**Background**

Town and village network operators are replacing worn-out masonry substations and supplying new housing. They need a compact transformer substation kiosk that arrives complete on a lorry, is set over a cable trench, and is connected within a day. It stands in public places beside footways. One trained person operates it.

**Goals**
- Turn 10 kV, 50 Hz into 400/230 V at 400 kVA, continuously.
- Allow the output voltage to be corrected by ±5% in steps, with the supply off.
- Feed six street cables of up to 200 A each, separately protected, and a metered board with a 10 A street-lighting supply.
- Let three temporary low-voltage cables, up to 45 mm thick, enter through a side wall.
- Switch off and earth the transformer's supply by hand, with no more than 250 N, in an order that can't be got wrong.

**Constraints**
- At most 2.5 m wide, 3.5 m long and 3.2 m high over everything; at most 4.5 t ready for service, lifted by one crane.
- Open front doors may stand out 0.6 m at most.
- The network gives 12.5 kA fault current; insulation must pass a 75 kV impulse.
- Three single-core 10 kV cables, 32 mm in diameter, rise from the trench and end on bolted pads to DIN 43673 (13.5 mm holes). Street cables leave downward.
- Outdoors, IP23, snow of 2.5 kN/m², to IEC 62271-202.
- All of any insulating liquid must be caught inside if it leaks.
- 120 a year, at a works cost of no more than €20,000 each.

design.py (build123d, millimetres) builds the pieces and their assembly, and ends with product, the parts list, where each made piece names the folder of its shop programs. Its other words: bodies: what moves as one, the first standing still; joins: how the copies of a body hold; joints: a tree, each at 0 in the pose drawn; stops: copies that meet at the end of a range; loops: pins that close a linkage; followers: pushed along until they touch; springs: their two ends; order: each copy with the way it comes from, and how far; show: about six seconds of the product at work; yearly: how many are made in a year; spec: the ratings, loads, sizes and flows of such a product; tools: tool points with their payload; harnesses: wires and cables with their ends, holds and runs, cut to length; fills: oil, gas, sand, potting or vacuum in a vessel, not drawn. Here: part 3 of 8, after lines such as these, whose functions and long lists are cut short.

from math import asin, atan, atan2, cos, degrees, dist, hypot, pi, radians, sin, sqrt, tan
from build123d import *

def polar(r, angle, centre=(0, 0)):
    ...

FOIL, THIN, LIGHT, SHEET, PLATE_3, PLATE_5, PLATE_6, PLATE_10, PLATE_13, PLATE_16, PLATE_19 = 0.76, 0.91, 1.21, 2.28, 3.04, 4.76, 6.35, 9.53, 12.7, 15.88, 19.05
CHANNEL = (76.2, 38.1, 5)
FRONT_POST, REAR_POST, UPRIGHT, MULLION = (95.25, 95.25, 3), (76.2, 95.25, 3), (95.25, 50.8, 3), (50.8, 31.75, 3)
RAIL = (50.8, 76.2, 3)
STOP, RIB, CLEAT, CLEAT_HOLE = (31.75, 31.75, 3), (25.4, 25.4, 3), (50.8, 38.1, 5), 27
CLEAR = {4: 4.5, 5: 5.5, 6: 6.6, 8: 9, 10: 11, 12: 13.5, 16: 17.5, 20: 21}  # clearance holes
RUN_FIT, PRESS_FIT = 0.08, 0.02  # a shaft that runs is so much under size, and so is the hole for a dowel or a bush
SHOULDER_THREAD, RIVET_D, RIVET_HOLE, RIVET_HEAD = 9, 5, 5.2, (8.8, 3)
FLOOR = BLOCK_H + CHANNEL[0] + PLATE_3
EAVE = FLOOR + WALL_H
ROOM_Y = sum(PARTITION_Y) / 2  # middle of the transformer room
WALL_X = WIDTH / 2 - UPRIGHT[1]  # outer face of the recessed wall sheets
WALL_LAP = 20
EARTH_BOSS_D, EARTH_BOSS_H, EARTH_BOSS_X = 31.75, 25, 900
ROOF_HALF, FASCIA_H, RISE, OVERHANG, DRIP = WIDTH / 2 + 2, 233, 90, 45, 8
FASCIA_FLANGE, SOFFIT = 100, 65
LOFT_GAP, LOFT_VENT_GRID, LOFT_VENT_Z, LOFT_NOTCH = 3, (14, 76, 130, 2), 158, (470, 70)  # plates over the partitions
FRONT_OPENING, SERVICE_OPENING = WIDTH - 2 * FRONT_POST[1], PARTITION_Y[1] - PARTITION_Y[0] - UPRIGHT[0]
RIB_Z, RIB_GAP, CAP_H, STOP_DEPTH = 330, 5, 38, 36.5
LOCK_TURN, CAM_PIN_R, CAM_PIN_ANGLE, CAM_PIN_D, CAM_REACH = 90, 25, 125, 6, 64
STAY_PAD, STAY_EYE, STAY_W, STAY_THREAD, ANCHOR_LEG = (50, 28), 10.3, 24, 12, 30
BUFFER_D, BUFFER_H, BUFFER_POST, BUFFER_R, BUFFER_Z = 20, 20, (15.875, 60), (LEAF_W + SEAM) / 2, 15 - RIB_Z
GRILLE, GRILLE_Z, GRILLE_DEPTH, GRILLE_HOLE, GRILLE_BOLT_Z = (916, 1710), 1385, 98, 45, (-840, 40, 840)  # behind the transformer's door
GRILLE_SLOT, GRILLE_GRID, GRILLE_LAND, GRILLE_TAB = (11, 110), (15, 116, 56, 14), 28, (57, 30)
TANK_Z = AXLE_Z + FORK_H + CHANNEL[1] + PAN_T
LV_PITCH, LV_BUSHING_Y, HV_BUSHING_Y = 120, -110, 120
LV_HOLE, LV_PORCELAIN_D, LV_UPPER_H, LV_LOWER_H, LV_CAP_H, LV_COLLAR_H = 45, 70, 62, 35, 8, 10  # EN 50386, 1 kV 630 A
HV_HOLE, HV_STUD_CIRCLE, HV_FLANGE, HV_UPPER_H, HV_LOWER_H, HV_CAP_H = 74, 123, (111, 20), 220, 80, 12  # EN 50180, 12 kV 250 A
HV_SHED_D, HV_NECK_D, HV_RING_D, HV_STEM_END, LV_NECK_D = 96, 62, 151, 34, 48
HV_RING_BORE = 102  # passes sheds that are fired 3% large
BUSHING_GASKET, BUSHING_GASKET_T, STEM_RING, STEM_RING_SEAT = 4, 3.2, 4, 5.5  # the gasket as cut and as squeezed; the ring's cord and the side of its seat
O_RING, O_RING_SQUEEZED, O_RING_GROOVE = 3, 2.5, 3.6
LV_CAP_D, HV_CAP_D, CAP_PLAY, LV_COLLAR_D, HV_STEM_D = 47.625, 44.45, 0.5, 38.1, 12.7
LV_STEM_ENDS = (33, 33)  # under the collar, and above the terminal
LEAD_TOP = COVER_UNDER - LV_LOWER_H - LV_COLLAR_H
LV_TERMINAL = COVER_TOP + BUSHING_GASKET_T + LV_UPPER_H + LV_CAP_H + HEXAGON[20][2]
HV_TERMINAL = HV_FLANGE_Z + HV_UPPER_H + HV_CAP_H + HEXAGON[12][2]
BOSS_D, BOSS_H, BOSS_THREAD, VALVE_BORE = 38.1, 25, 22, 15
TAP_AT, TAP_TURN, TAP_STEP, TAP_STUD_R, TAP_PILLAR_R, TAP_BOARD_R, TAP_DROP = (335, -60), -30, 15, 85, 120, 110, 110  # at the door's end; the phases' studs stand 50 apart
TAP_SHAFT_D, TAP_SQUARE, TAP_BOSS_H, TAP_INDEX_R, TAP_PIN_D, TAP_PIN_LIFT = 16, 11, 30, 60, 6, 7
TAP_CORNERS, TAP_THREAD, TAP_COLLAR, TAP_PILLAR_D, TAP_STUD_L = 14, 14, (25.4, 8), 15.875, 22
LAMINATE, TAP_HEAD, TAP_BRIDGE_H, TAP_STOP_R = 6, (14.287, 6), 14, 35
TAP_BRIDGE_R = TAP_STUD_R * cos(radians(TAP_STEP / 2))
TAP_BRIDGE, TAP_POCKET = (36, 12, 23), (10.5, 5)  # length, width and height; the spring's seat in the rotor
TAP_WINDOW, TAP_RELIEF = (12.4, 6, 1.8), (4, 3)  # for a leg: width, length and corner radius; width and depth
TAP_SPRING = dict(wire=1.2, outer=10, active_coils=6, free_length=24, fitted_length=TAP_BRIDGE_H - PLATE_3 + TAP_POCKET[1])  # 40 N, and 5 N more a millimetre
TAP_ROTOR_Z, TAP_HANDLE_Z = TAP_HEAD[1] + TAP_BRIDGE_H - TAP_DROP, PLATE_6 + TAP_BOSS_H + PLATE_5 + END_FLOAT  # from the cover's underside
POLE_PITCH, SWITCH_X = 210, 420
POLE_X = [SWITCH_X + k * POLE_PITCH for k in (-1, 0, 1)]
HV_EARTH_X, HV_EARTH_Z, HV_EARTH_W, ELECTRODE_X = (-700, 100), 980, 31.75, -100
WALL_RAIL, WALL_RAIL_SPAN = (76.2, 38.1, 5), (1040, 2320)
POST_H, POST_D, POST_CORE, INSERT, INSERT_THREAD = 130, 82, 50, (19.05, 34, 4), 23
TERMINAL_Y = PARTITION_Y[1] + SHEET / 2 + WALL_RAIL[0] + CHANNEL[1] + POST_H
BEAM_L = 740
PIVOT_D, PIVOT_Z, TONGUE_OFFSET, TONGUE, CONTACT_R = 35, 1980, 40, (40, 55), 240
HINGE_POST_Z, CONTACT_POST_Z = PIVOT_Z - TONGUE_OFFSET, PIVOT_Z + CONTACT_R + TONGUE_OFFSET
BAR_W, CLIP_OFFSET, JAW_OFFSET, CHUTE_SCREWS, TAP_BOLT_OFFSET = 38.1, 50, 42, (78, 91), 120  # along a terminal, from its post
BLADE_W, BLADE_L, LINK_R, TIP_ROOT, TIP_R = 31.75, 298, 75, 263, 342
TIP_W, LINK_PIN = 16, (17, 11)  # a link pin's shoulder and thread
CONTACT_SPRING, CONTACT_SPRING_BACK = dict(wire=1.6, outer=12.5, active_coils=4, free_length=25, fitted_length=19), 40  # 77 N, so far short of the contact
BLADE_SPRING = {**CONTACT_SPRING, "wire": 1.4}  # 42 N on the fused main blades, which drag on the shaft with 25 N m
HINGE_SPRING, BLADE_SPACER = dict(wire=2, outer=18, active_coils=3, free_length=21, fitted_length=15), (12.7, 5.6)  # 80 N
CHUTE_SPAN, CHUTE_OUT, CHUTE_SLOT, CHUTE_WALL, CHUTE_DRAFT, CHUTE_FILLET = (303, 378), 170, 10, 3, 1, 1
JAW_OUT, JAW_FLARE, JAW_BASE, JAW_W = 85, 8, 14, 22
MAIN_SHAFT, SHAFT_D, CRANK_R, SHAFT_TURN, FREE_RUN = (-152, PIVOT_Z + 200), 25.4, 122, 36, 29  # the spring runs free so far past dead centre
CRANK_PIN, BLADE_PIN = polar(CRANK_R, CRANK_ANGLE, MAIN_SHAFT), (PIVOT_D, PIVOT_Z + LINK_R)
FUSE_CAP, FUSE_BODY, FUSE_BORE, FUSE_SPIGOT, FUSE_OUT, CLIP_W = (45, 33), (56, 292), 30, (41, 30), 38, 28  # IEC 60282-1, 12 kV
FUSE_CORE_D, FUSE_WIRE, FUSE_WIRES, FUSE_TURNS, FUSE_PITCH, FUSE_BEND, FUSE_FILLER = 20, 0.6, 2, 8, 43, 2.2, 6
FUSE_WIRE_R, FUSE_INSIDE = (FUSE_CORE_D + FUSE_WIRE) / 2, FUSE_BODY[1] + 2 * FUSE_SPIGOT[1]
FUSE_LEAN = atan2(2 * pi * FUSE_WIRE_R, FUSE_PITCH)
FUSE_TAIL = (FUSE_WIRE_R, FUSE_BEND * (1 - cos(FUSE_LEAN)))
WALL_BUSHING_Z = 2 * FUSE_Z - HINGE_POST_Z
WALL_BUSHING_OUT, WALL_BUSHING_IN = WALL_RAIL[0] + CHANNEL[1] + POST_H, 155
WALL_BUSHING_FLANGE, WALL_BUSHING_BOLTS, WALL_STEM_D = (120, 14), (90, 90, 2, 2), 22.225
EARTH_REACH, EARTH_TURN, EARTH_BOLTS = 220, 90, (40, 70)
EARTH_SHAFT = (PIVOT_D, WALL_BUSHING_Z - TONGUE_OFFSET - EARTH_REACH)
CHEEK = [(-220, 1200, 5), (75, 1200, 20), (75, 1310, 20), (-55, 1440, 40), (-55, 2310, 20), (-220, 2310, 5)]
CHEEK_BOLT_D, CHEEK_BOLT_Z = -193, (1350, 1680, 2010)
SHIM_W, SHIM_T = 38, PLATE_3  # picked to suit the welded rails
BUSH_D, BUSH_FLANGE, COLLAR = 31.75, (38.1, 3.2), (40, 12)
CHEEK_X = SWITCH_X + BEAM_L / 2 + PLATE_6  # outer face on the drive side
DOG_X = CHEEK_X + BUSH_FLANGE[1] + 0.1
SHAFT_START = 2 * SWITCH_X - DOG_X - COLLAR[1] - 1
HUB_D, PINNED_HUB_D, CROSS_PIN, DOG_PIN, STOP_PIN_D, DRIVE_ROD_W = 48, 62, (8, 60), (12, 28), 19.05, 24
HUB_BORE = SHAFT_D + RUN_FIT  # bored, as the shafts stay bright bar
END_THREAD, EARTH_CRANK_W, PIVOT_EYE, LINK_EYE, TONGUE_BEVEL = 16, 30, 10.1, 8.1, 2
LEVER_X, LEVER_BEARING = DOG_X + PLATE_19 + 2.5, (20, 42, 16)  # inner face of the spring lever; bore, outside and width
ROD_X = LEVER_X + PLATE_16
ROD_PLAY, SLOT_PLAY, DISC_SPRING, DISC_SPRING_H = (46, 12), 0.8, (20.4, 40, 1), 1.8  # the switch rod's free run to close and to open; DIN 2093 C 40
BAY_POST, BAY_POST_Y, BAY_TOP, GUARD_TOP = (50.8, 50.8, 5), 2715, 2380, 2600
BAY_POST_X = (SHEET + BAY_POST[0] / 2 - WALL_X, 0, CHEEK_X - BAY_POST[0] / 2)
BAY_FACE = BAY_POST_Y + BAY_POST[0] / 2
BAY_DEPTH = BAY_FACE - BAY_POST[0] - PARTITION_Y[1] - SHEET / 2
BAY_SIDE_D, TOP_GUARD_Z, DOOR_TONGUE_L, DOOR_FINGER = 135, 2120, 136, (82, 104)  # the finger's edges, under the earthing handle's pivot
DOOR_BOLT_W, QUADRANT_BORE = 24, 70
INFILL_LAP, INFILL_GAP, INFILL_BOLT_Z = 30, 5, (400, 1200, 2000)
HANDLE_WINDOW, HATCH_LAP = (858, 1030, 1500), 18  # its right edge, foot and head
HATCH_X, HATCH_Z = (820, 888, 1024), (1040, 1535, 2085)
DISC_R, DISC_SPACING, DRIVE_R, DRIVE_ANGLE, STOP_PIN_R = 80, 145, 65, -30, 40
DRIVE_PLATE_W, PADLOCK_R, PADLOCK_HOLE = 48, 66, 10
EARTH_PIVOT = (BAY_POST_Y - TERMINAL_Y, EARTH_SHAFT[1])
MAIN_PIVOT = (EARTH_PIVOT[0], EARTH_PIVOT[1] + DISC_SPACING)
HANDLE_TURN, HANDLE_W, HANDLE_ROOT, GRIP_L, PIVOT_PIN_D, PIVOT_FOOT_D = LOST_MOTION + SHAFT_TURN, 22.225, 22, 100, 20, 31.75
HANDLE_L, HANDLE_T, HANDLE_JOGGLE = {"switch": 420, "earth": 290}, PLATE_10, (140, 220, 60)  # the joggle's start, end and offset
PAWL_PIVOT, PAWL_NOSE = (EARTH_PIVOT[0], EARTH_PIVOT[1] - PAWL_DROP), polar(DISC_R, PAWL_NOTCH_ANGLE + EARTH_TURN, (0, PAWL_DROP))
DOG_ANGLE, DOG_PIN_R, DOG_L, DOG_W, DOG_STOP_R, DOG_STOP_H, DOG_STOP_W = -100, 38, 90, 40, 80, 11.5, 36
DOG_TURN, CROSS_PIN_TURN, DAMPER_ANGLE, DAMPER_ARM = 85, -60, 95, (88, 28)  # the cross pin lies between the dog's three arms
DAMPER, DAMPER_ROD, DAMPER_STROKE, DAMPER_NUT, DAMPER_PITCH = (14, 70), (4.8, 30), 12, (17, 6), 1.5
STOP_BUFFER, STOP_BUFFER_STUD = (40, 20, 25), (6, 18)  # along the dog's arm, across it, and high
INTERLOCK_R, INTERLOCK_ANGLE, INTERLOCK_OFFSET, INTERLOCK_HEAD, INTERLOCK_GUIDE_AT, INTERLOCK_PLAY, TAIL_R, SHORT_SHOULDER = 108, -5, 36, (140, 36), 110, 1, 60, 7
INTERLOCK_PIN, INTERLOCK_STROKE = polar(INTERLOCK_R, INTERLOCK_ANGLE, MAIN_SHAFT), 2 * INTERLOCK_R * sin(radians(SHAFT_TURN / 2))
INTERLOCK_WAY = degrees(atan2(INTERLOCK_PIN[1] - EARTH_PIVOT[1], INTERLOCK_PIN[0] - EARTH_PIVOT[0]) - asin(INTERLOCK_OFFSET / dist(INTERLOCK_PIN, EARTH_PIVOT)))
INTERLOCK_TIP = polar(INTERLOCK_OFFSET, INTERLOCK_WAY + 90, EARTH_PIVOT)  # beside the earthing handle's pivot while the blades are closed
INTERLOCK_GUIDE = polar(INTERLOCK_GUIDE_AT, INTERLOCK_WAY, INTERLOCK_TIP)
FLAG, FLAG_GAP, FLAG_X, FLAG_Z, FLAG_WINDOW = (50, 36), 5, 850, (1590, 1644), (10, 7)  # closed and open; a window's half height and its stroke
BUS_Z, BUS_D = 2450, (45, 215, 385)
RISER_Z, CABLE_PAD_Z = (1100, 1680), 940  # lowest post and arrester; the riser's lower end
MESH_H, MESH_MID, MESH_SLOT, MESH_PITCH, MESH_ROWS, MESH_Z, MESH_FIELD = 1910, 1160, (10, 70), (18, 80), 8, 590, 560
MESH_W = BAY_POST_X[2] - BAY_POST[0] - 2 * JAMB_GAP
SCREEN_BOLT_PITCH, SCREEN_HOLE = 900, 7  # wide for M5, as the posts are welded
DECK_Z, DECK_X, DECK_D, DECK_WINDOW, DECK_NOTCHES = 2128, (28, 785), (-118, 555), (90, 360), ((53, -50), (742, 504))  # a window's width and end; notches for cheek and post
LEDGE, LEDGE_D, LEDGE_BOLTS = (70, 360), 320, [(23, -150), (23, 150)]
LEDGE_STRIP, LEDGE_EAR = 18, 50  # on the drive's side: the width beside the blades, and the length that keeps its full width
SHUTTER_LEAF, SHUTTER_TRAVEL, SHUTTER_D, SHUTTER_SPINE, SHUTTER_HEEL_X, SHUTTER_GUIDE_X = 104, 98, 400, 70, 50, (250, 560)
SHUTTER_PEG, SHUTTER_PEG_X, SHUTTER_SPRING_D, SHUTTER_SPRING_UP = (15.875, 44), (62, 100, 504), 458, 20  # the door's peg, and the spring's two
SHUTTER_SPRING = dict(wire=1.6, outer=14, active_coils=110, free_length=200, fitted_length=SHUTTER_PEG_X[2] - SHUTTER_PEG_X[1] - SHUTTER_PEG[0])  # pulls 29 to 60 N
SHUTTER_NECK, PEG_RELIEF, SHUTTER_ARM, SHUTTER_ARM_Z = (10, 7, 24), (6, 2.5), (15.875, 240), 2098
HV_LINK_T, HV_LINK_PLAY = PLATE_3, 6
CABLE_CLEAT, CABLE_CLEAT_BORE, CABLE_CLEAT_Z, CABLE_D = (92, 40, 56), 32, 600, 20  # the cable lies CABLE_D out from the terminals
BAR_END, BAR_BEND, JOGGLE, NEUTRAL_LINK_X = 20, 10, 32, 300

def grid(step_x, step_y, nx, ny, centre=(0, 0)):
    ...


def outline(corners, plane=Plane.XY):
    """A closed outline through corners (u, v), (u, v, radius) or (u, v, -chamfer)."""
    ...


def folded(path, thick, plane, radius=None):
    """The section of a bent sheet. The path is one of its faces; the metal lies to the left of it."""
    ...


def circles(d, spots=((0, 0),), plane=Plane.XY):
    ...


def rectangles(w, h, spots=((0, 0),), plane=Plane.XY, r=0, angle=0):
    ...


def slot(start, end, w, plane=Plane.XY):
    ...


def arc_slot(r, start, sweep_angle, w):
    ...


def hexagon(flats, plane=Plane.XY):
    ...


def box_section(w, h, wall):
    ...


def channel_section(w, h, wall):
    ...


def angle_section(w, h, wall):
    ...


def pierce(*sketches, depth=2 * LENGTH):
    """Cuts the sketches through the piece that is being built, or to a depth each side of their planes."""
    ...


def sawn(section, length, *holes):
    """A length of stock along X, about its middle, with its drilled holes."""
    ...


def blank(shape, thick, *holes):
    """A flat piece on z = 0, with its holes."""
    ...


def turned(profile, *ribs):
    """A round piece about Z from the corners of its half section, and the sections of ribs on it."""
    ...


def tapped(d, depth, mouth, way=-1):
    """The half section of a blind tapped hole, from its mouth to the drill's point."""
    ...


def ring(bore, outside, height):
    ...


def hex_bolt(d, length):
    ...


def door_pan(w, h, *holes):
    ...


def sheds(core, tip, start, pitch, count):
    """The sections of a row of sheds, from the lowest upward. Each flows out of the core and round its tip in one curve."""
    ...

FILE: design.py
def sealing_cap(stem, outside, height):
    """Its cone squeezes an O-ring onto both the stem and the porcelain."""
    hole = (stem + CAP_PLAY) / 2
    return turned([(hole, STEM_RING_SEAT - CAP_PLAY / 2), (stem / 2 + STEM_RING_SEAT, 0), (outside / 2, 0), (outside / 2, height, 3), (hole, height)])


def o_ring(bore, cord):
    with BuildPart() as seal:
        Torus((bore + cord) / 2, cord / 2)
    return seal.part


def make_lv_cap():
    return sealing_cap(20, LV_CAP_D, LV_CAP_H)


def make_lv_stem_seal():
    return o_ring(20, STEM_RING)


def make_lv_stem():  # M20 at both ends, from the collar's underside; its neck centres the porcelains
    low, top, neck, collar = -LV_STEM_ENDS[0], LV_TERMINAL - LEAD_TOP + LV_STEM_ENDS[1], LV_COLLAR_H + LV_LOWER_H, LV_COLLAR_D / 2
    return turned([(0, low), (10, low, -2), (10, 0), (collar, 0), (collar, LV_COLLAR_H), (10.5, LV_COLLAR_H), (10.5, neck), (10, neck + 1), (10, top, -2), (0, top)])


def make_hv_gasket():
    return ring(HV_HOLE - 3, HV_FLANGE[0], BUSHING_GASKET)


def make_hv_porcelain():
    stub, (flange, thick), neck = HV_HOLE / 2 - 2, HV_FLANGE, HV_NECK_D / 2
    return turned([(7, -HV_LOWER_H), (26, -HV_LOWER_H, -2), (stub, -30), (stub, 0), (flange / 2, 0), (flange / 2, thick), (46, thick), (neck, thick + 14, 6),
                   (neck, HV_UPPER_H, 4), (7, HV_UPPER_H)], sheds(HV_NECK_D, HV_SHED_D, 70, 40, 4))


def hv_studs():
    return [polar(HV_STUD_CIRCLE / 2, 45 + 90 * k) for k in range(4)]


def make_bushing_seat():  # welded on the cover: it carries the studs, stays flat under the porcelain and lifts the gasket out of standing water
    return ring(HV_HOLE, HV_RING_D, PLATE_6)


def make_hv_clamp_ring():
    return blank(circles(HV_RING_D), PLATE_5, circles(HV_RING_BORE), circles(CLEAR[10], hv_studs()))


def make_hv_cap():
    return sealing_cap(12, HV_CAP_D, HV_CAP_H)


def make_hv_stem_seal():
    return o_ring(12, STEM_RING)


def hv_stem_profile():
    end, r = HV_CAP_H + HV_STEM_END, HV_STEM_D / 2
    tip = [(0, end), (5, end), (6, end - 1), (6, -5), (r, -6)]
    return [*((u, -HV_LOWER_H - z) for u, z in tip), *((u, HV_UPPER_H + z) for u, z in reversed(tip))]


def make_hv_stem():  # M12 at both ends
    return turned(hv_stem_profile())


def make_tap_boss():
    r, groove = TAP_SHAFT_D / 2, TAP_SHAFT_D / 2 + O_RING_SQUEEZED
    low, high = (TAP_BOSS_H - O_RING_GROOVE) / 2, (TAP_BOSS_H + O_RING_GROOVE) / 2
    return turned([(r, 0), (BOSS_D / 2, 0), (BOSS_D / 2, TAP_BOSS_H), (r, TAP_BOSS_H, -1), (r, high), (groove, high), (groove, low), (r, low)])


def make_tap_shaft_seal():
    return o_ring(TAP_SHAFT_D, O_RING)


def make_tap_index_plate():
    return blank(circles(2 * TAP_INDEX_R + 24), PLATE_5, circles(TAP_SHAFT_D + 0.5), arc_slot(TAP_STOP_R, -2 * TAP_STEP, 4 * TAP_STEP, CAM_PIN_D + SLOT_PLAY),
                 circles(TAP_PIN_D + SLOT_PLAY, [polar(TAP_INDEX_R, k * TAP_STEP) for k in range(-2, 3)]))


def make_tap_shaft():  # DIN 79 squares, tapped M6; z = 0 is the cover's underside
    r, corner, collar, shoulders = (TAP_SHAFT_D - RUN_FIT) / 2, TAP_CORNERS / 2, TAP_COLLAR[0] / 2, (TAP_ROTOR_Z + PLATE_10, TAP_HANDLE_Z)
    low, high = TAP_ROTOR_Z + 0.2, TAP_HANDLE_Z + PLATE_10 - 0.2
    with BuildPart() as shaft:
        add(turned([*reversed(tapped(6, TAP_THREAD, low, 1)), (corner, low), (corner, shoulders[0]), (r, shoulders[0]), (r, -TAP_COLLAR[1]), (collar, -TAP_COLLAR[1]),
                    (collar, -0.1), (r, -0.1), (r, shoulders[1] - 2), (corner, shoulders[1]), (corner, high), *tapped(6, TAP_THREAD, high)]))
        for z, s in zip(shoulders, (-1, 1)):
            with BuildSketch(Plane.XY.offset(z)):
                Circle(TAP_SHAFT_D)
                Rectangle(TAP_SQUARE, TAP_SQUARE, mode=Mode.SUBTRACT)
            extrude(amount=s * PLATE_10, mode=Mode.SUBTRACT)
    return shaft.part


def make_tap_handle():
    return blank(slot((0, 0), (TAP_INDEX_R + 40, 0), 32), PLATE_10, rectangles(TAP_SQUARE + 0.2, TAP_SQUARE + 0.2),
                 circles(12, [(TAP_INDEX_R, 0)]), circles(CAM_PIN_D - PRESS_FIT, [(TAP_STOP_R, 0)]))


def make_plunger_body():
    with BuildPart() as body:
        extrude(circles(12), -9)
        extrude(hexagon(14), 18)
        pierce(circles(TAP_PIN_D + 0.05))
    return body.part


def make_plunger_pin():
    tip = -PLATE_10 - PLATE_5
    return turned([(0, tip), (TAP_PIN_D / 2, tip), (TAP_PIN_D / 2, 18), (7, 18), (7, 28), (12.5, 32), (12.5, 40, 3), (0, 40)])


def make_tap_pillar():  # tapped M8
    return turned([(0, 0), (TAP_PILLAR_D / 2, 0), (TAP_PILLAR_D / 2, TAP_DROP), *tapped(8, 18, TAP_DROP)])


def tap_studs():
    return [polar(TAP_STUD_R, 60 + 120 * phase + (k - 2.5) * TAP_STEP) for phase in range(3) for k in range(6)]


def make_tap_board():  # a hexagon, whose corners clear the hangers and the LV leads
    corners = [(*polar(TAP_BOARD_R if k % 2 else TAP_PILLAR_R + 18, 60 * k), 20) for k in range(6)]
    return blank(outline(corners), LAMINATE, circles(6, tap_studs()), circles(CLEAR[8], [polar(TAP_PILLAR_R, 120 * k) for k in range(3)]), circles(40))


def make_tap_stud():  # pressed into the board up to its head
    (d, h), r = TAP_HEAD, (6 + 0.06) / 2
    return turned([(0, -TAP_STUD_L), (r, -TAP_STUD_L, -0.7), (r, 0), (d / 2, 0), (d / 2, h, 1.5), (0, h)])


def tap_bridges():
    return [Rot(0, 0, 60 + 120 * k) * Pos(TAP_BRIDGE_R, 0) for k in range(3)]


def tap_rotor_blank():
    """Each bridge straddles the web between two windows, whose inner corners are relieved for its legs."""
    (w, h, r), (wide, deep), web = TAP_WINDOW, TAP_RELIEF, TAP_BRIDGE[0] / 2 - PLATE_3 - 0.2
    half = [(w / 2 - wide, web, 0.5), (w / 2 - wide, web - deep, r), (w / 2, web - deep, r), (w / 2, web + h, r)]
    window = outline([*half, *((-u, v, radius) for u, v, radius in half[::-1])])
    windows = [bridge * Rot(0, 0, turn) * window for bridge in tap_bridges() for turn in (0, 180)]
    return blank(circles(2 * TAP_STUD_R + 30), PLATE_10, rectangles(TAP_SQUARE + 0.2, TAP_SQUARE + 0.2, r=2), *windows)


def make_tap_rotor():  # Z points down, toward the studs
    d, deep = TAP_POCKET
    with BuildPart() as rotor:
        add(tap_rotor_blank())
        pierce(*(bridge * circles(d, plane=Plane.XY.offset(PLATE_10)) for bridge in tap_bridges()), depth=deep)
    return rotor.part


def make_tap_bridge():  # its legs float in the rotor, so that it lies evenly on two neighbouring studs; its bends ride onto the next
    long, wide, high = TAP_BRIDGE
    with BuildPart() as bridge:
        extrude(folded([(-long / 2, high), (-long / 2, 0), (long / 2, 0), (long / 2, high)], PLATE_3, Plane.YZ), wide / 2, both=True)
    return bridge.part


def make_tap_spring():
    return coil_spring(**TAP_SPRING)


# ======== HV room: steelwork and guards

def make_wall_rail():
    return sawn(angle_section(*WALL_RAIL), WALL_RAIL_SPAN[1] - WALL_RAIL_SPAN[0],
                circles(CLEAR[10], [(z - sum(WALL_RAIL_SPAN) / 2, WALL_BUSHING_OUT + CHEEK_BOLT_D) for z in CHEEK_BOLT_Z]))


def make_pole_beam():
    return sawn(channel_section(*CHANNEL), BEAM_L, circles(CLEAR[10], grid(POLE_PITCH, 0, 3, 1)))


def make_bay_post():  # tapped M5 for the cable screen
    with BuildPart() as post:
        extrude(box_section(*BAY_POST), (BAY_TOP - FLOOR) / 2, both=True)
        extrude(circles(5, grid(SCREEN_BOLT_PITCH, 0, 3, 1, (MESH_MID - (BAY_TOP + FLOOR) / 2, 0))), BAY_POST[1], mode=Mode.SUBTRACT)
    return post.part


def guard_sheet(w, h, *holes):
    return blank(rectangles(w, h, [(w / 2, h / 2)]), SHEET, *holes)


def make_bay_divider():  # the earth bar passes through it
    return guard_sheet(BAY_DEPTH, BUS_Z - POST_H - CLEAT[2] - FLOOR, rectangles(PLATE_5 + 6, HV_EARTH_W + 6, [(EARTH_BOSS_H + PLATE_5 / 2, HV_EARTH_Z - FLOOR)], r=2))


def make_bay_side():
    return guard_sheet(BAY_FACE - BAY_POST[0] - TERMINAL_Y - BAY_SIDE_D, GUARD_TOP - FLOOR, circles(SCREEN_HOLE, [(INFILL_LAP / 2, z - FLOOR) for z in INFILL_BOLT_Z]))


def infill_bolts():
    return [(BAY_SIDE_D + INFILL_LAP / 2, z) for z in INFILL_BOLT_Z]


def make_bay_infill():  # tapped M5; shuts the side round the switch's cheek, between the poles and the drive. X is d
    gap, front, wall = INFILL_GAP, BAY_SIDE_D + INFILL_LAP, INFILL_GAP - WALL_BUSHING_OUT
    low, high, rail = CHEEK[0][1] - gap, CHEEK[-1][1] + gap, wall + RAIL[0] / 2
    round_cheek = [(d + gap, z + gap) for d, z, _ in CHEEK[4:1:-1]]
    return blank(outline([(wall, FLOOR), (front, FLOOR), (front, GUARD_TOP), (rail, GUARD_TOP), (rail, high), *round_cheek, (CHEEK[1][0] + gap, low), (wall, low)]), PLATE_3, circles(5, infill_bolts()))


def make_cheek_shim():
    return flat_bar(SHIM_W, SHIM_T, CHEEK_BOLT_Z[0] - BAR_END, CHEEK_BOLT_Z[-1] + BAR_END, along_bar(CLEAR[10], *CHEEK_BOLT_Z))


def make_top_guard():  # stepped in, so that the roof's flanges pass it
    wall, flange, shoulder = WALL_X - SHEET, ROOF_HALF - FASCIA_FLANGE - LOFT_GAP, EAVE - LOFT_GAP - TOP_GUARD_Z
    side = [(wall, 0), (wall, shoulder), (flange, shoulder), (flange, GUARD_TOP - TOP_GUARD_Z)]
    return blank(outline([*side, *((-x, z) for x, z in reversed(side))]), SHEET)


def hatch(more=0):
    """The corners of the opening in front of the drive, grown by a margin."""
    (left, neck, right), (low, knee, high) = HATCH_X, HATCH_Z
    return [(neck - more, low - more), (right + more, low - more), (right + more, high + more), (left - more, high + more), (left - more, knee - more), (neck - more, knee - more)]


def hatch_bolts():
    return hatch(HATCH_LAP / 2)[:-1]


def make_drive_guard():  # tapped M5; only the handles pass it
    (edge, low, high), wall, post = HANDLE_WINDOW, WALL_X - SHEET, CHEEK_X - WALL_LAP
    shape = outline([(post, FLOOR), (wall, FLOOR), (wall, TOP_GUARD_Z), (post, TOP_GUARD_Z), (post, high), (edge, high, 5), (edge, low, 5), (post, low)])
    return blank(shape, PLATE_5, outline([(*corner, 5) for corner in hatch()]), circles(5, hatch_bolts()))


def make_drive_cover():  # the interlock bar's flag fills the upright slot while the blades are closed, and the ring once they are open
    (r, w), (closed, opened) = FLAG_WINDOW, FLAG_Z
    windows = [slot((FLAG_X, closed - r), (FLAG_X, closed + r), w), *(Pos(FLAG_X, opened) * arc_slot(r, start, 120, w) for start in (-60, 120))]
    return blank(outline([(*corner, 5) for corner in hatch(HATCH_LAP)]), SHEET, circles(CLEAR[5], hatch_bolts()), *windows)


def handle_stops():
    return [polar(STOP_PIN_R, 90, MAIN_PIVOT), polar(STOP_PIN_R, -90, EARTH_PIVOT)]


def make_drive_plate():  # its holes place the pivots and stops for welding; its ear takes the padlock that keeps the switch off. X is d
    with BuildPart() as plate:
        extrude(slot(PAWL_PIVOT, handle_stops()[0], DRIVE_PLATE_W), PLATE_6)
        extrude(slot(MAIN_PIVOT, polar(PADLOCK_R, 0, MAIN_PIVOT), 3 * PADLOCK_HOLE), PLATE_6)
        extrude(slot(EARTH_PIVOT, INTERLOCK_GUIDE, DRIVE_PLATE_W), PLATE_6)
        pierce(circles(PIVOT_FOOT_D + 0.2, [MAIN_PIVOT, EARTH_PIVOT, PAWL_PIVOT]), circles(STOP_PIN_D + 0.2, [*handle_stops(), INTERLOCK_GUIDE]),
               circles(PADLOCK_HOLE, [polar(PADLOCK_R, 0, MAIN_PIVOT)]))
    return plate.part


def ledge_middles():
    return CLEAT[2] - CLEAT[0] / 2 + SHEET + LEDGE[0] / 2, CHEEK_X - PLATE_6 - SHEET - LEDGE[0] / 2


def deck_bolts():
    return [(x + s * u, LEDGE_D + s * v) for x, s, bolts in zip(ledge_middles(), (1, -1), (LEDGE_BOLTS, LEDGE_BOLTS[:1])) for u, v in bolts]


def make_deck_ledge():  # tapped M6
    return blank(rectangles(*LEDGE, r=3), PLATE_6, circles(6, LEDGE_BOLTS))


def make_narrow_deck_ledge():  # tapped M6; cut back, so that the last pole's blades keep their clearance to earth as they swing past
    x, y = LEDGE[0] / 2, LEDGE[1] / 2
    corners = [(-x, -y), (x, -y), (x, LEDGE_EAR - y), (LEDGE_STRIP - x, LEDGE_EAR - y), (LEDGE_STRIP - x, y), (-x, y)]
    return blank(outline([(*corner, 3) for corner in corners]), PLATE_6, circles(6, LEDGE_BOLTS[:1]))


def make_shutter_deck():  # tapped M8; roofs the fuse bay under the fixed contacts, and the blades swing through its windows. Y is d
    (left, right), (back, front), (w, end), (cheek, post) = DECK_X, DECK_D, DECK_WINDOW, DECK_NOTCHES
    windows = [corner for x in POLE_X for corner in ((x - w / 2, back), (x - w / 2, end, 8), (x + w / 2, end, 8), (x + w / 2, back))]
    shape = outline([(cheek[0], back), *windows, (right, back), (right, post[1]), (*post, 4), (post[0], front), (left, front), (left, cheek[1]), (*cheek, 4)])
    return blank(shape, PLATE_10, slot((SHUTTER_PEG_X[0], SHUTTER_D), (SHUTTER_PEG_X[0] + SHUTTER_TRAVEL, SHUTTER_D), SHUTTER_PEG[0] + 2), circles(CLEAR[6], deck_bolts()),
                 circles(8, [*((x, SHUTTER_D) for x in SHUTTER_GUIDE_X), (SHUTTER_PEG_X[2], SHUTTER_SPRING_D)]))

def make_shutter():  # tapped M8; as the mesh door opens, a spring draws its three leaves over the windows. Y is d
    half, near, far, peg = SHUTTER_LEAF / 2, SHUTTER_D - SHUTTER_SPINE / 2, SHUTTER_D + SHUTTER_SPINE / 2, (SHUTTER_PEG_X[1], SHUTTER_SPRING_D)
    leaves = [corner for pole in POLE_X for x in [pole - SHUTTER_TRAVEL] for corner in ((x - half, near, 4), (x - half, DECK_D[0]), (x + half, DECK_D[0]), (x + half, near, 4))][:-1]
    ear = [(peg[0] + BAR_END, far, 4), (peg[0] + BAR_END, peg[1] + BAR_END, 4), (SHUTTER_HEEL_X, peg[1] + BAR_END, 4), (SHUTTER_HEEL_X, near, 4)]
    return blank(outline([*leaves, (leaves[-1][0], far, 4), *ear]), PLATE_10, circles(8, [(SHUTTER_PEG_X[0], SHUTTER_D), peg]),
                 *(slot((x - SHUTTER_TRAVEL + 0.15, SHUTTER_D), (x + 4, SHUTTER_D), STAY_EYE) for x in SHUTTER_GUIDE_X))


def make_shutter_peg():  # M8; a spring's hook lies in its neck
    (d, long), (neck, low, high), (root, relief) = SHUTTER_PEG, SHUTTER_NECK, PEG_RELIEF
    return turned([(0, -SHOULDER_THREAD), (4, -SHOULDER_THREAD, -0.8), (4, -relief), (root / 2, -relief), (root / 2, 0),
                   (d / 2, 0), (d / 2, low), (neck / 2, low), (neck / 2, high), (d / 2, high), (d / 2, long, -1), (0, long)])


def make_shutter_arm():  # on the mesh door: the last 29 degrees of shutting push the shutter open
    return flat_bar(SHUTTER_ARM[0], PLATE_10, -SHUTTER_ARM[1], 0)


def make_bus_rail():
    middle = BAY_FACE - BAY_POST[0] - BAY_DEPTH / 2
    return sawn(angle_section(*CLEAT), BAY_DEPTH, circles(CLEAR[10], [(TERMINAL_Y + d - middle, CLEAT[0] / 2) for d in BUS_D]))


def mesh_fields(width, heights):
    return rectangles(*MESH_SLOT, [spot for z in heights for spot in grid(*MESH_PITCH, int(width / MESH_PITCH[0]), MESH_ROWS, (0, z))])


def make_mesh_door():
    return door_pan(MESH_W, MESH_H, mesh_fields(MESH_FIELD, [MESH_Z]))


def make_mesh_door_rib():
    return sawn(angle_section(*RIB), MESH_W - 2 * RIB_GAP)


def make_cable_screen():
    span = BAY_POST_X[1] - BAY_POST_X[0]
    return blank(rectangles(span + 20, MESH_H, r=3), SHEET, mesh_fields(MESH_FIELD, [0]), circles(SCREEN_HOLE, grid(span, SCREEN_BOLT_PITCH, 2, 3)))


def make_door_tongue():
    """Its bolt lies inside the earthing disc's quadrant, and its finger holds the pawl out of the disc. Y runs down from the handle's pivot."""
    half, (finger, low), gullet = DOOR_BOLT_W / 2, DOOR_FINGER, -PLATE_10 - HANDLE_T - 3
    return blank(outline([(-DOOR_TONGUE_L, -half, 3), (-1, -half, 2), (-1, half, 2), (gullet, half, 3), (gullet, finger, 3), (PLATE_10 - 1, finger, 2), (PLATE_10 - 1, low, 2),
                          (-DOOR_TONGUE_L, low, 3)]), PLATE_5)


def make_grille_post():  # tapped M5; X runs from the jamb into the doorway, and the fins pass between its tabs
    wall, (reach, high) = (UPRIGHT[0] - SHEET) / 2, GRILLE_TAB
    with BuildPart() as post:
        extrude(rectangles(wall + GRILLE_LAND, GRILLE[1], [((GRILLE_LAND - wall) / 2, 0)]), PLATE_5)
        extrude(rectangles(reach, high, [(reach / 2, z) for z in GRILLE_BOLT_Z], r=5), PLATE_5)
        pierce(circles(5, [(GRILLE_HOLE, z) for z in GRILLE_BOLT_Z]))
    return post.part


def grille_bolts():
    return [(s * (SERVICE_OPENING / 2 - GRILLE_HOLE), z) for s in (-1, 1) for z in GRILLE_BOLT_Z]


def make_transformer_grille():  # the gauges are read through it; it comes off with a spanner only
    return blank(rectangles(*GRILLE), SHEET, rectangles(*GRILLE_SLOT, grid(*GRILLE_GRID)), circles(SCREEN_HOLE, grille_bolts()))


def cleat_rail_span():
    return SHEET - WALL_X, CLEAT[2] - CLEAT[0] / 2


def make_cleat_rail():  # takes the weight of the incoming cables off their pads
    left, right = cleat_rail_span()
    return sawn(angle_section(*CLEAT), right - left, circles(CLEAR[10], [(-x - (left + right) / 2, CLEAT_HOLE) for x in POLE_X]))


def make_cable_cleat():
    w, t, h = CABLE_CLEAT
    with BuildPart() as cleat:
        extrude(rectangles(w, t, r=8), h)
        pierce(circles(CABLE_CLEAT_BORE, [(0, h / 2)], Plane.XZ), rectangles(w, 4, [(0, h / 2)], Plane.XZ))
        with Locations(*[(x, 0, h) for x, _ in grid(w - 32, 0, 2, 1)]):
            add(hex_bolt(10, h - 10))
        pierce(circles(10), depth=11)
    return cleat.part


# ======== HV room: insulators and bars

def make_post_insulator():
    r, (d, deep, edge) = POST_CORE / 2, INSERT
    return turned([(0, deep), (d / 2, deep, edge), (d / 2, 0), (r + 6, 0), (r + 5, 10), (r, 18), (r, POST_H, -2),
                   (d / 2, POST_H), (d / 2, POST_H - deep, edge), (0, POST_H - deep)], sheds(POST_CORE, POST_D, 33, 26, 4))


def make_post_insert():  # knurled, tapped M10; its buried edge is rounded for the field
    d, deep, edge = INSERT
    return turned([*reversed(tapped(10, INSERT_THREAD, 0, 1)), (d / 2, 0), (d / 2, deep, edge), (0, deep)])


def make_surge_arrester():
    return turned([(0, 22), (5, 22), (5, 0), (POST_CORE / 2, 0), (POST_CORE / 2, POST_H), (5, POST_H), (5, POST_H - 22), (0, POST_H - 22)], sheds(POST_CORE, POST_D, 26, 26, 4))


def make_wall_bushing():
    r, stem, (side, thick) = POST_CORE / 2, WALL_STEM_D / 2, WALL_BUSHING_FLANGE
    low, high = 6 - WALL_BUSHING_IN, WALL_BUSHING_OUT - 6
    body = turned([(stem, low), (r, low, -2), (r, -28), (POST_D / 2, -14), (POST_D / 2, thick + 6), (r, thick + 22), (r, high, -2), (stem, high)],
                  sheds(POST_CORE, POST_D, low + 20, 28, 4), sheds(POST_CORE, POST_D, high - 160, 28, 6))
    with BuildPart() as bushing:
        extrude(rectangles(side, side, r=14), thick)
        pierce(circles(POST_CORE), circles(CLEAR[8], grid(*WALL_BUSHING_BOLTS)))
        add(body)
    return bushing.part


def make_wall_stem():  # tapped M10 at both ends
    low, high, r = -WALL_BUSHING_IN, WALL_BUSHING_OUT, WALL_STEM_D / 2
    return turned([*reversed(tapped(10, INSERT_THREAD, low, 1)), (r, low), (r, high), *tapped(10, INSERT_THREAD, high)])


def flat_bar(w, thick, low, high, *holes):
    """A bar along Y from low to high."""
    return blank(rectangles(w, high - low, [(0, (low + high) / 2)]), thick, *holes)


def bent_bar(path, w, thick, *holes):
    """A bar bent the flat way in the YZ plane; each hole goes through one leg."""
    with BuildPart() as bar:
        extrude(folded(path, thick, Plane.YZ, max(BAR_BEND, 1.5 * thick)), w / 2, both=True)
        pierce(*holes, depth=2 * thick)
    return bar.part


def along_bar(d, *stations):
    return circles(d, [(0, y) for y in stations])


def make_hv_link():  # from a wall bushing to the transformer; thin and slotted, so that it strains neither
    up, over = TANK_Z + HV_TERMINAL + HV_LINK_T - WALL_BUSHING_Z, TERMINAL_Y - WALL_BUSHING_OUT - WALL_BUSHING_IN - ROOM_Y - HV_BUSHING_Y
    play, end = HV_LINK_PLAY, BAR_END + HV_LINK_PLAY / 2
    return bent_bar([(0, -end), (0, up), (-over - end, up)], BAR_W, HV_LINK_T, slot((0, -play), (0, play), CLEAR[10], Plane.XZ),
                    slot((0, -over - play), (0, play - over), CLEAR[12], Plane.XY.offset(up)))


def make_hv_earth_bar():  # for the earthing switch, the cables' screens and the electrode
    return flat_bar(HV_EARTH_W, PLATE_5, HV_EARTH_X[0] - BAR_END, HV_EARTH_X[1] + BAR_END, along_bar(CLEAR[12], *HV_EARTH_X, ELECTRODE_X, *(-x for x in POLE_X)))


def make_riser():  # its lower end is the cable pad: DIN 43673 bar end 40
    top = CONTACT_POST_Z + TAP_BOLT_OFFSET
    return flat_bar(BAR_W, PLATE_6, 0, top + BAR_END - CABLE_PAD_Z, along_bar(CLEAR[12], 20, 60), along_bar(CLEAR[10], *(z - CABLE_PAD_Z for z in (*RISER_Z, CONTACT_POST_Z, top))))


def bus_tap(phase):
    up, out = BUS_Z + PLATE_6 - CONTACT_POST_Z - TAP_BOLT_OFFSET, BUS_D[phase]
    return bent_bar([(2 * PLATE_6, -18), (2 * PLATE_6, up), (out + BAR_W / 2, up)], BAR_W, PLATE_6,
                    circles(CLEAR[10], plane=Plane.XZ.offset(-PLATE_6)), circles(CLEAR[10], [(0, out)], Plane.XY.offset(up)))


def make_bus_tap_a():
    return bus_tap(0)


def make_bus_tap_b():
    return bus_tap(1)


def make_bus_tap_c():
    return bus_tap(2)


def hv_busbar(phase):
    half = POLE_X[phase]
    return flat_bar(BAR_W, PLATE_6, -half - BAR_W / 2, half + BAR_W / 2, along_bar(CLEAR[10], -half, 0, half))


def make_hv_busbar_a():
    return hv_busbar(0)


def make_hv_busbar_b():
    return hv_busbar(1)


def make_hv_busbar_c():
    return hv_busbar(2)


# ======== Load-break switch, earthing switch and fuses

def make_top_terminal():  # tapped M5 for the arc chute
    return flat_bar(BAR_W, PLATE_6, -TONGUE_OFFSET - TONGUE[0] / 2, TAP_BOLT_OFFSET + BAR_END, along_bar(CLEAR[10], 0, TAP_BOLT_OFFSET), along_bar(5, *CHUTE_SCREWS))


def make_fuse_terminal():
    return flat_bar(BAR_W, PLATE_6, -CLIP_OFFSET - CLIP_W / 2, TONGUE_OFFSET + TONGUE[0] / 2, along_bar(CLEAR[10], 0), along_bar(CLEAR[8], -CLIP_OFFSET))


def tongue_outline(corner):
    half, out = TONGUE[0] / 2, TONGUE[1]
    return outline([(PLATE_6, -half), (out, -half, *corner), (out, half, *corner), (PLATE_6, half)])


def make_hinge_tongue():
    return blank(tongue_outline([12]), PLATE_6, circles(PIVOT_EYE, [(PIVOT_D, 0)]))


def make_contact_tongue():  # bevelled, so that it parts the two blades
    with BuildPart() as tongue:
        extrude(tongue_outline([]), PLATE_6)
        chamfer(tongue.edges().filter_by(Axis.Y).group_by(Axis.X)[-1], TONGUE_BEVEL)
    return tongue.part


def switch_blade(length, *holes):
    return flat_bar(BLADE_W, PLATE_5, -BLADE_W / 2, length, along_bar(PIVOT_EYE, 0), along_bar(LINK_EYE, LINK_R), along_bar(CLEAR[6], CONTACT_R - CONTACT_SPRING_BACK), *holes)


def make_switch_blade():  # carries the arcing tip; both are cut back, and stand 12 off the terminal's bolt
    return switch_blade(BLADE_L, outline([(-BLADE_W, TIP_ROOT), (-TIP_W / 2, TIP_ROOT, 4), (-TIP_W / 2, TIP_R), (-BLADE_W, TIP_R)]))


def make_short_blade():  # floats on its bolts, so that the spring presses both blades on the tongue
    return switch_blade(CONTACT_R + TONGUE[0] / 2)


def coil_spring(wire, outer, fitted_length, **_):
    return ring(outer - 2 * wire, outer, fitted_length)


def make_contact_spring():  # on a bolt through a pair of blades, it presses both on the tongue
    return coil_spring(**CONTACT_SPRING)


def make_blade_spring():
    return coil_spring(**BLADE_SPRING)


def make_shutter_spring():
    return coil_spring(**SHUTTER_SPRING)


def make_hinge_spring():
    return coil_spring(**HINGE_SPRING)


def make_blade_spacer():  # thinner than the tongue: off it, the blades close onto the spacer and no further
    return ring(CLEAR[6], *BLADE_SPACER)


def make_arcing_tip():  # leaves its jaw after the main blades have parted
    half, tip = BLADE_W / 2, TIP_W / 2
    return blank(outline([(-tip, TIP_ROOT), (half, TIP_ROOT), (half, BLADE_L), (tip, BLADE_L + 10), (tip, TIP_R, 5), (-tip, TIP_R, 5)]), PLATE_6)


def spring_jaw(side, thick, width, *holes):
    """A U of spring strip standing on z = 0, from the inner face of one side, top first."""
    with BuildPart() as jaw:
        extrude(folded([*side, *((-x, z) for x, z in reversed(side))], thick, Plane.XZ, 2 * thick), width / 2, both=True)
        pierce(*holes)
    return jaw.part


def make_arcing_jaw():
    waist = PLATE_6 / 2
    return spring_jaw([(JAW_BASE / 2, JAW_OUT + JAW_FLARE), (waist, JAW_OUT), (waist, JAW_OUT - 35), (JAW_BASE / 2, LIGHT)], LIGHT, JAW_W)


def chute_tunnel(wall, foot=()):
    """The room in which jaw and arcing tip part, grown by a wall. It narrows outward, and foot adds corners above it."""
    low, roof, lean, neck = PIVOT_Z + CHUTE_SPAN[0] - CONTACT_POST_Z, PIVOT_Z + TIP_R + 3 - CONTACT_POST_Z + wall, tan(radians(CHUTE_DRAFT)), JAW_OUT + JAW_FLARE + 3
    side = [(half + wall + (CHUTE_OUT - z) * lean, z) for half, z in ((JAW_BASE / 2 + 2, 0), (JAW_BASE / 2 + 2, neck), (CHUTE_SLOT / 2, neck + 15), (CHUTE_SLOT / 2, CHUTE_OUT))]
    heel = CHUTE_OUT / 3 if foot else 0
    with BuildPart() as tunnel:
        extrude(outline([*side, *((-x, z) for x, z in reversed(side))], Plane.XZ), -CHUTE_OUT)
        extrude(outline([(low, 0), *foot, (roof + (CHUTE_OUT - heel) * lean, heel), (roof, CHUTE_OUT), (low + CHUTE_OUT * lean, CHUTE_OUT)], Plane.YZ), BAR_W, both=True, mode=Mode.INTERSECT)
        if not wall:
            fillet(tunnel.faces().sort_by(Axis.Y)[-1].edges().filter_by(Axis.X, reverse=True), CHUTE_FILLET)
    return tunnel.part


def make_arc_chute():  # the arc boils quenching gas off the walls of the narrow slot
    high, room = PIVOT_Z + CHUTE_SPAN[1] - CONTACT_POST_Z, chute_tunnel(0)
    with BuildPart() as chute:
        add(chute_tunnel(CHUTE_WALL, [(high, 0), (high, CHUTE_WALL)]))
        add(room, mode=Mode.SUBTRACT)
        between_ribs = rectangles(JAW_BASE + 10, 2 * (high - room.bounding_box().max.Y - CHUTE_WALL), [(0, high)], Plane.XY.offset(CHUTE_WALL), r=1.5)
        pocket = extrude(between_ribs, CHUTE_OUT / 3, taper=-CHUTE_DRAFT, mode=Mode.PRIVATE).solid()
        add(pocket.fillet(CHUTE_FILLET, pocket.edges().group_by(Axis.Z)[0]), mode=Mode.SUBTRACT)
        pierce(along_bar(CLEAR[5], *CHUTE_SCREWS))
    return chute.part


def make_fuse_clip():  # each side holds the cap, 45 across, in a shallow vee
    lean = radians(18)
    widest = (FUSE_CAP[0] / 2 - 0.3) / cos(lean)
    return spring_jaw([(widest + 1, FUSE_OUT + 26), (widest - 15 * tan(lean), FUSE_OUT + 15), (widest, FUSE_OUT), (widest - (FUSE_OUT - FOIL) * tan(lean), FOIL)],
                      FOIL, CLIP_W, circles(CLEAR[8]))


def make_fuse_tube(spigot=FUSE_SPIGOT[0]):  # the spigots are ground
    (d, long), deep = FUSE_BODY, FUSE_SPIGOT[1]
    half = [(d / 2, long / 2, 2), (spigot / 2, long / 2), (spigot / 2, long / 2 + deep - 1), (FUSE_BORE / 2, long / 2 + deep - 1)]
    return turned([*((r, -z, *rest) for r, z, *rest in reversed(half)), *half])


def fuse_cap(filler):
    (d, long), (spigot, deep) = FUSE_CAP, FUSE_SPIGOT
    with BuildPart() as cap:
        revolve(outline([(spigot / 2 + 0.2, 0), (d / 2, 0), (d / 2, long, 1.5), (filler / 2, long), (filler / 2, deep), (spigot / 2 + 0.2, deep)], Plane.XZ), Axis.Z)
        pierce(*(Rot(0, 0, 360 * k / FUSE_WIRES) * circles(FUSE_WIRE + 0.1, [FUSE_TAIL]) for k in range(FUSE_WIRES)))
    return cap.part


def make_fuse_cap():  # the sand goes in through the middle hole; the wires are soldered in the others
    return fuse_cap(FUSE_FILLER)


def make_lower_fuse_cap():
    return fuse_cap(0)


def make_fuse_plug():  # shuts the filling hole; the fuse has no striker or indicator
    r = (FUSE_FILLER + 0.05) / 2
    return turned([(0, FUSE_SPIGOT[1]), (r, FUSE_SPIGOT[1], -0.4), (r, FUSE_CAP[1]), (0, FUSE_CAP[1])])


def make_fuse_core(length=FUSE_INSIDE):  # six ribs carry the wires; the ends are ground
    with BuildPart() as core:
        extrude(outline([polar(5 if k % 2 else FUSE_CORE_D / 2 + 2, 30 * k) for k in range(12)]), length / 2, both=True)
        extrude(circles(FUSE_CORE_D - 0.1), length / 2, both=True, mode=Mode.INTERSECT)
    return core.part


def make_fuse_element():
    (x, y), half, tip = FUSE_TAIL, FUSE_TURNS * FUSE_PITCH / 2, FUSE_BODY[1] / 2 + FUSE_CAP[1]
    with BuildPart() as element:
        with BuildLine() as wire:
            turns = Helix(FUSE_PITCH, 2 * half, FUSE_WIRE_R, (0, 0, -half))
            for end, s in enumerate((-1, 1)):
                bend = TangentArc(turns @ end, (x, s * y, s * (half + FUSE_BEND * sin(FUSE_LEAN))), tangent=(turns % end) * s)
                Line(bend @ 1, (x, s * y, s * tip))
        sweep(circles(FUSE_WIRE, [(x, -y)], Plane.XY.offset(-tip)), wire.wire())
    return element.part


def make_switch_cheek():  # X is d, Y the height above the ground
    return blank(outline(CHEEK), PLATE_6, circles(BUSH_D - PRESS_FIT, [MAIN_SHAFT, EARTH_SHAFT]), circles(CLEAR[10], [(CHEEK_BOLT_D, z) for z in CHEEK_BOLT_Z]))


def make_buffer_bracket():  # it stands on the cheek, so that the dog strikes the buffer end on
    return blank(rectangles(STOP_BUFFER[0], 2 * DOG_STOP_H), PLATE_10, circles(CLEAR[6]))


def make_stop_buffer():  # stops the switch as it opens; a block, since it lies between the cheek and the spring lever
    (long, wide, high), (d, stud) = STOP_BUFFER, STOP_BUFFER_STUD
    with BuildPart() as buffer:
        extrude(rectangles(long, wide), high)
        extrude(circles(d), -stud)
    return buffer.part


def make_damper_bracket():  # tapped M14 x 1.5
    return blank(rectangles(DOG_STOP_W, 2 * DOG_STOP_H), PLATE_10, circles(DAMPER[0]))


def make_damper_body():
    """Takes up to 20 J over the shaft's last 8.6 degrees of closing. The dog then lands on its nose, z = 0, which is screwed in or out to set the blades home."""
    (d, long), (flats, high) = DAMPER, DAMPER_NUT
    with BuildPart() as body:
        extrude(circles(d), -long)
        extrude(hexagon(flats, Plane.XY.offset(-BUFFER_H - PLATE_10)), -high)
        pierce(circles(DAMPER_ROD[0] + 0.05), depth=DAMPER_ROD[1])
    return body.part


def make_damper_rod():
    d, long = DAMPER_ROD
    return turned([(0, -long), (d / 2, -long), (d / 2, 0, 1), (0, 0)])


def make_lever_bearing():
    return ring(*LEVER_BEARING)


def make_shaft_bush():
    d, thick = BUSH_FLANGE
    return turned([(HUB_BORE / 2, -PLATE_6 - 3), (BUSH_D / 2, -PLATE_6 - 3), (BUSH_D / 2, 0), (d / 2, 0), (d / 2, thick), (HUB_BORE / 2, thick)])


def make_shaft_collar():
    return blank(circles(COLLAR[0]), COLLAR[1], circles(SHAFT_D), rectangles(COLLAR[0] / 2, 1.5, [(COLLAR[0] / 2, 0)]))


def cross_hole(z):
    return circles(CROSS_PIN[0] - PRESS_FIT, [(0, z)], Plane.XZ)


def main_shaft_profile():
    seat, shoulder, length = LEVER_BEARING[0] / 2, LEVER_X - SHAFT_START, ROD_X - SHAFT_START
    return [(SHAFT_D / 2, 0), (SHAFT_D / 2, shoulder), (seat, shoulder), (seat, length - 1), (seat - 1, length)]


def make_main_shaft():  # tapped M10 at the drive end
    with BuildPart() as shaft:
        add(turned([(0, 0), *main_shaft_profile(), *tapped(10, END_THREAD, ROD_X - SHAFT_START)]))
        pierce(cross_hole(DOG_X + PLATE_19 / 2 - SHAFT_START))
    return shaft.part


def make_earth_shaft():
    length = ROD_X + PLATE_10 - SHAFT_START
    return blank(circles(SHAFT_D), length, cross_hole(length - PLATE_19 / 2))


def make_cross_pin():
    return blank(circles(CROSS_PIN[0]), CROSS_PIN[1])


def shaft_arm(hub, reach, w, thick, *holes):
    """An arm along X with a hub round the shaft."""
    with BuildPart() as arm:
        extrude(circles(hub), thick)
        extrude(slot((0, 0), (reach, 0), w), thick)
        pierce(circles(HUB_BORE), *holes)
    return arm.part


def make_pole_crank():  # tapped M8
    return shaft_arm(HUB_D, CRANK_R, 24, PLATE_10, circles(8, [(CRANK_R, 0)]))


def make_earth_arm():
    return shaft_arm(HUB_D, EARTH_BOLTS[1], BLADE_W, PLATE_6, circles(CLEAR[8], [(r, 0) for r in EARTH_BOLTS]))


def make_earth_crank():  # tapped M8
    return shaft_arm(PINNED_HUB_D, DRIVE_R, EARTH_CRANK_W, PLATE_19, circles(8, [(DRIVE_R, 0)]), cross_hole(PLATE_19 / 2))


def drive_dog_blank():
    """Three arms: for the spring lever and the opening buffer, for the closing damper, and for the interlock bar."""
    with BuildPart() as dog:
        extrude(circles(PINNED_HUB_D), PLATE_19)
        for angle, reach, w in ((DOG_ANGLE, DOG_L, DOG_W), (DAMPER_ANGLE, *DAMPER_ARM), (INTERLOCK_ANGLE, INTERLOCK_R, DRIVE_ROD_W)):
            extrude(slot((0, 0), polar(reach, angle - DOG_TURN), w), PLATE_19)
        pierce(circles(HUB_BORE))
    return dog.part


def make_drive_dog():  # tapped M8
    with BuildPart() as dog:
        add(drive_dog_blank())
        pierce(circles(DOG_PIN[0] - PRESS_FIT, [polar(DOG_PIN_R, DOG_ANGLE - DOG_TURN)]), circles(8, [polar(INTERLOCK_R, INTERLOCK_ANGLE - DOG_TURN)]),
               Rot(0, 0, CROSS_PIN_TURN - DOG_TURN) * cross_hole(PLATE_19 / 2))
    return dog.part


def make_interlock_bar():
    """Pinned to the switch's shaft: its head blocks the earthing handle until the blades are open, and its flag shows where they stand. X is d, from its tip."""
    (long, wide), (reach, high) = INTERLOCK_HEAD, FLAG
    head, pin, *guide = (polar(u, INTERLOCK_WAY) for u in (long / 2, dist(INTERLOCK_TIP, INTERLOCK_PIN), INTERLOCK_GUIDE_AT - INTERLOCK_STROKE - 12, INTERLOCK_GUIDE_AT + 6))
    rise, face = FLAG_Z[0] - INTERLOCK_TIP[1], BAY_FACE - FLAG_GAP - TERMINAL_Y - INTERLOCK_TIP[0]
    with BuildPart() as bar:
        extrude(slot(head, pin, DRIVE_ROD_W), PLATE_6)
        extrude(rectangles(long, wide, [head], r=2, angle=INTERLOCK_WAY), PLATE_6)
        extrude(folded([(rise / tan(radians(INTERLOCK_WAY)), 0), (face, 0), (face, reach)], PLATE_6, Plane.XZ.offset(-rise), BAR_BEND), high / 2, both=True)
        pierce(circles(PIVOT_EYE, [pin]), slot(*guide, STAY_EYE))
    return bar.part


def make_interlock_post():  # tapped M8
    return ring(8, STOP_PIN_D, DOG_X + PLATE_19 - CHEEK_X)


def make_dog_pin():
    return blank(circles(DOG_PIN[0]), DOG_PIN[1])


def make_earth_blade():
    return flat_bar(BLADE_W, PLATE_5, EARTH_BOLTS[0] - 14, EARTH_REACH + TONGUE[0] / 2 - 2, along_bar(CLEAR[8], *EARTH_BOLTS), along_bar(CLEAR[6], EARTH_REACH - CONTACT_SPRING_BACK))


def make_insulating_link():
    far = (dist(CRANK_PIN, BLADE_PIN), 0)
    return blank(slot((0, 0), far, 24), LAMINATE, circles(PIVOT_EYE), circles(LINK_EYE, [far]))
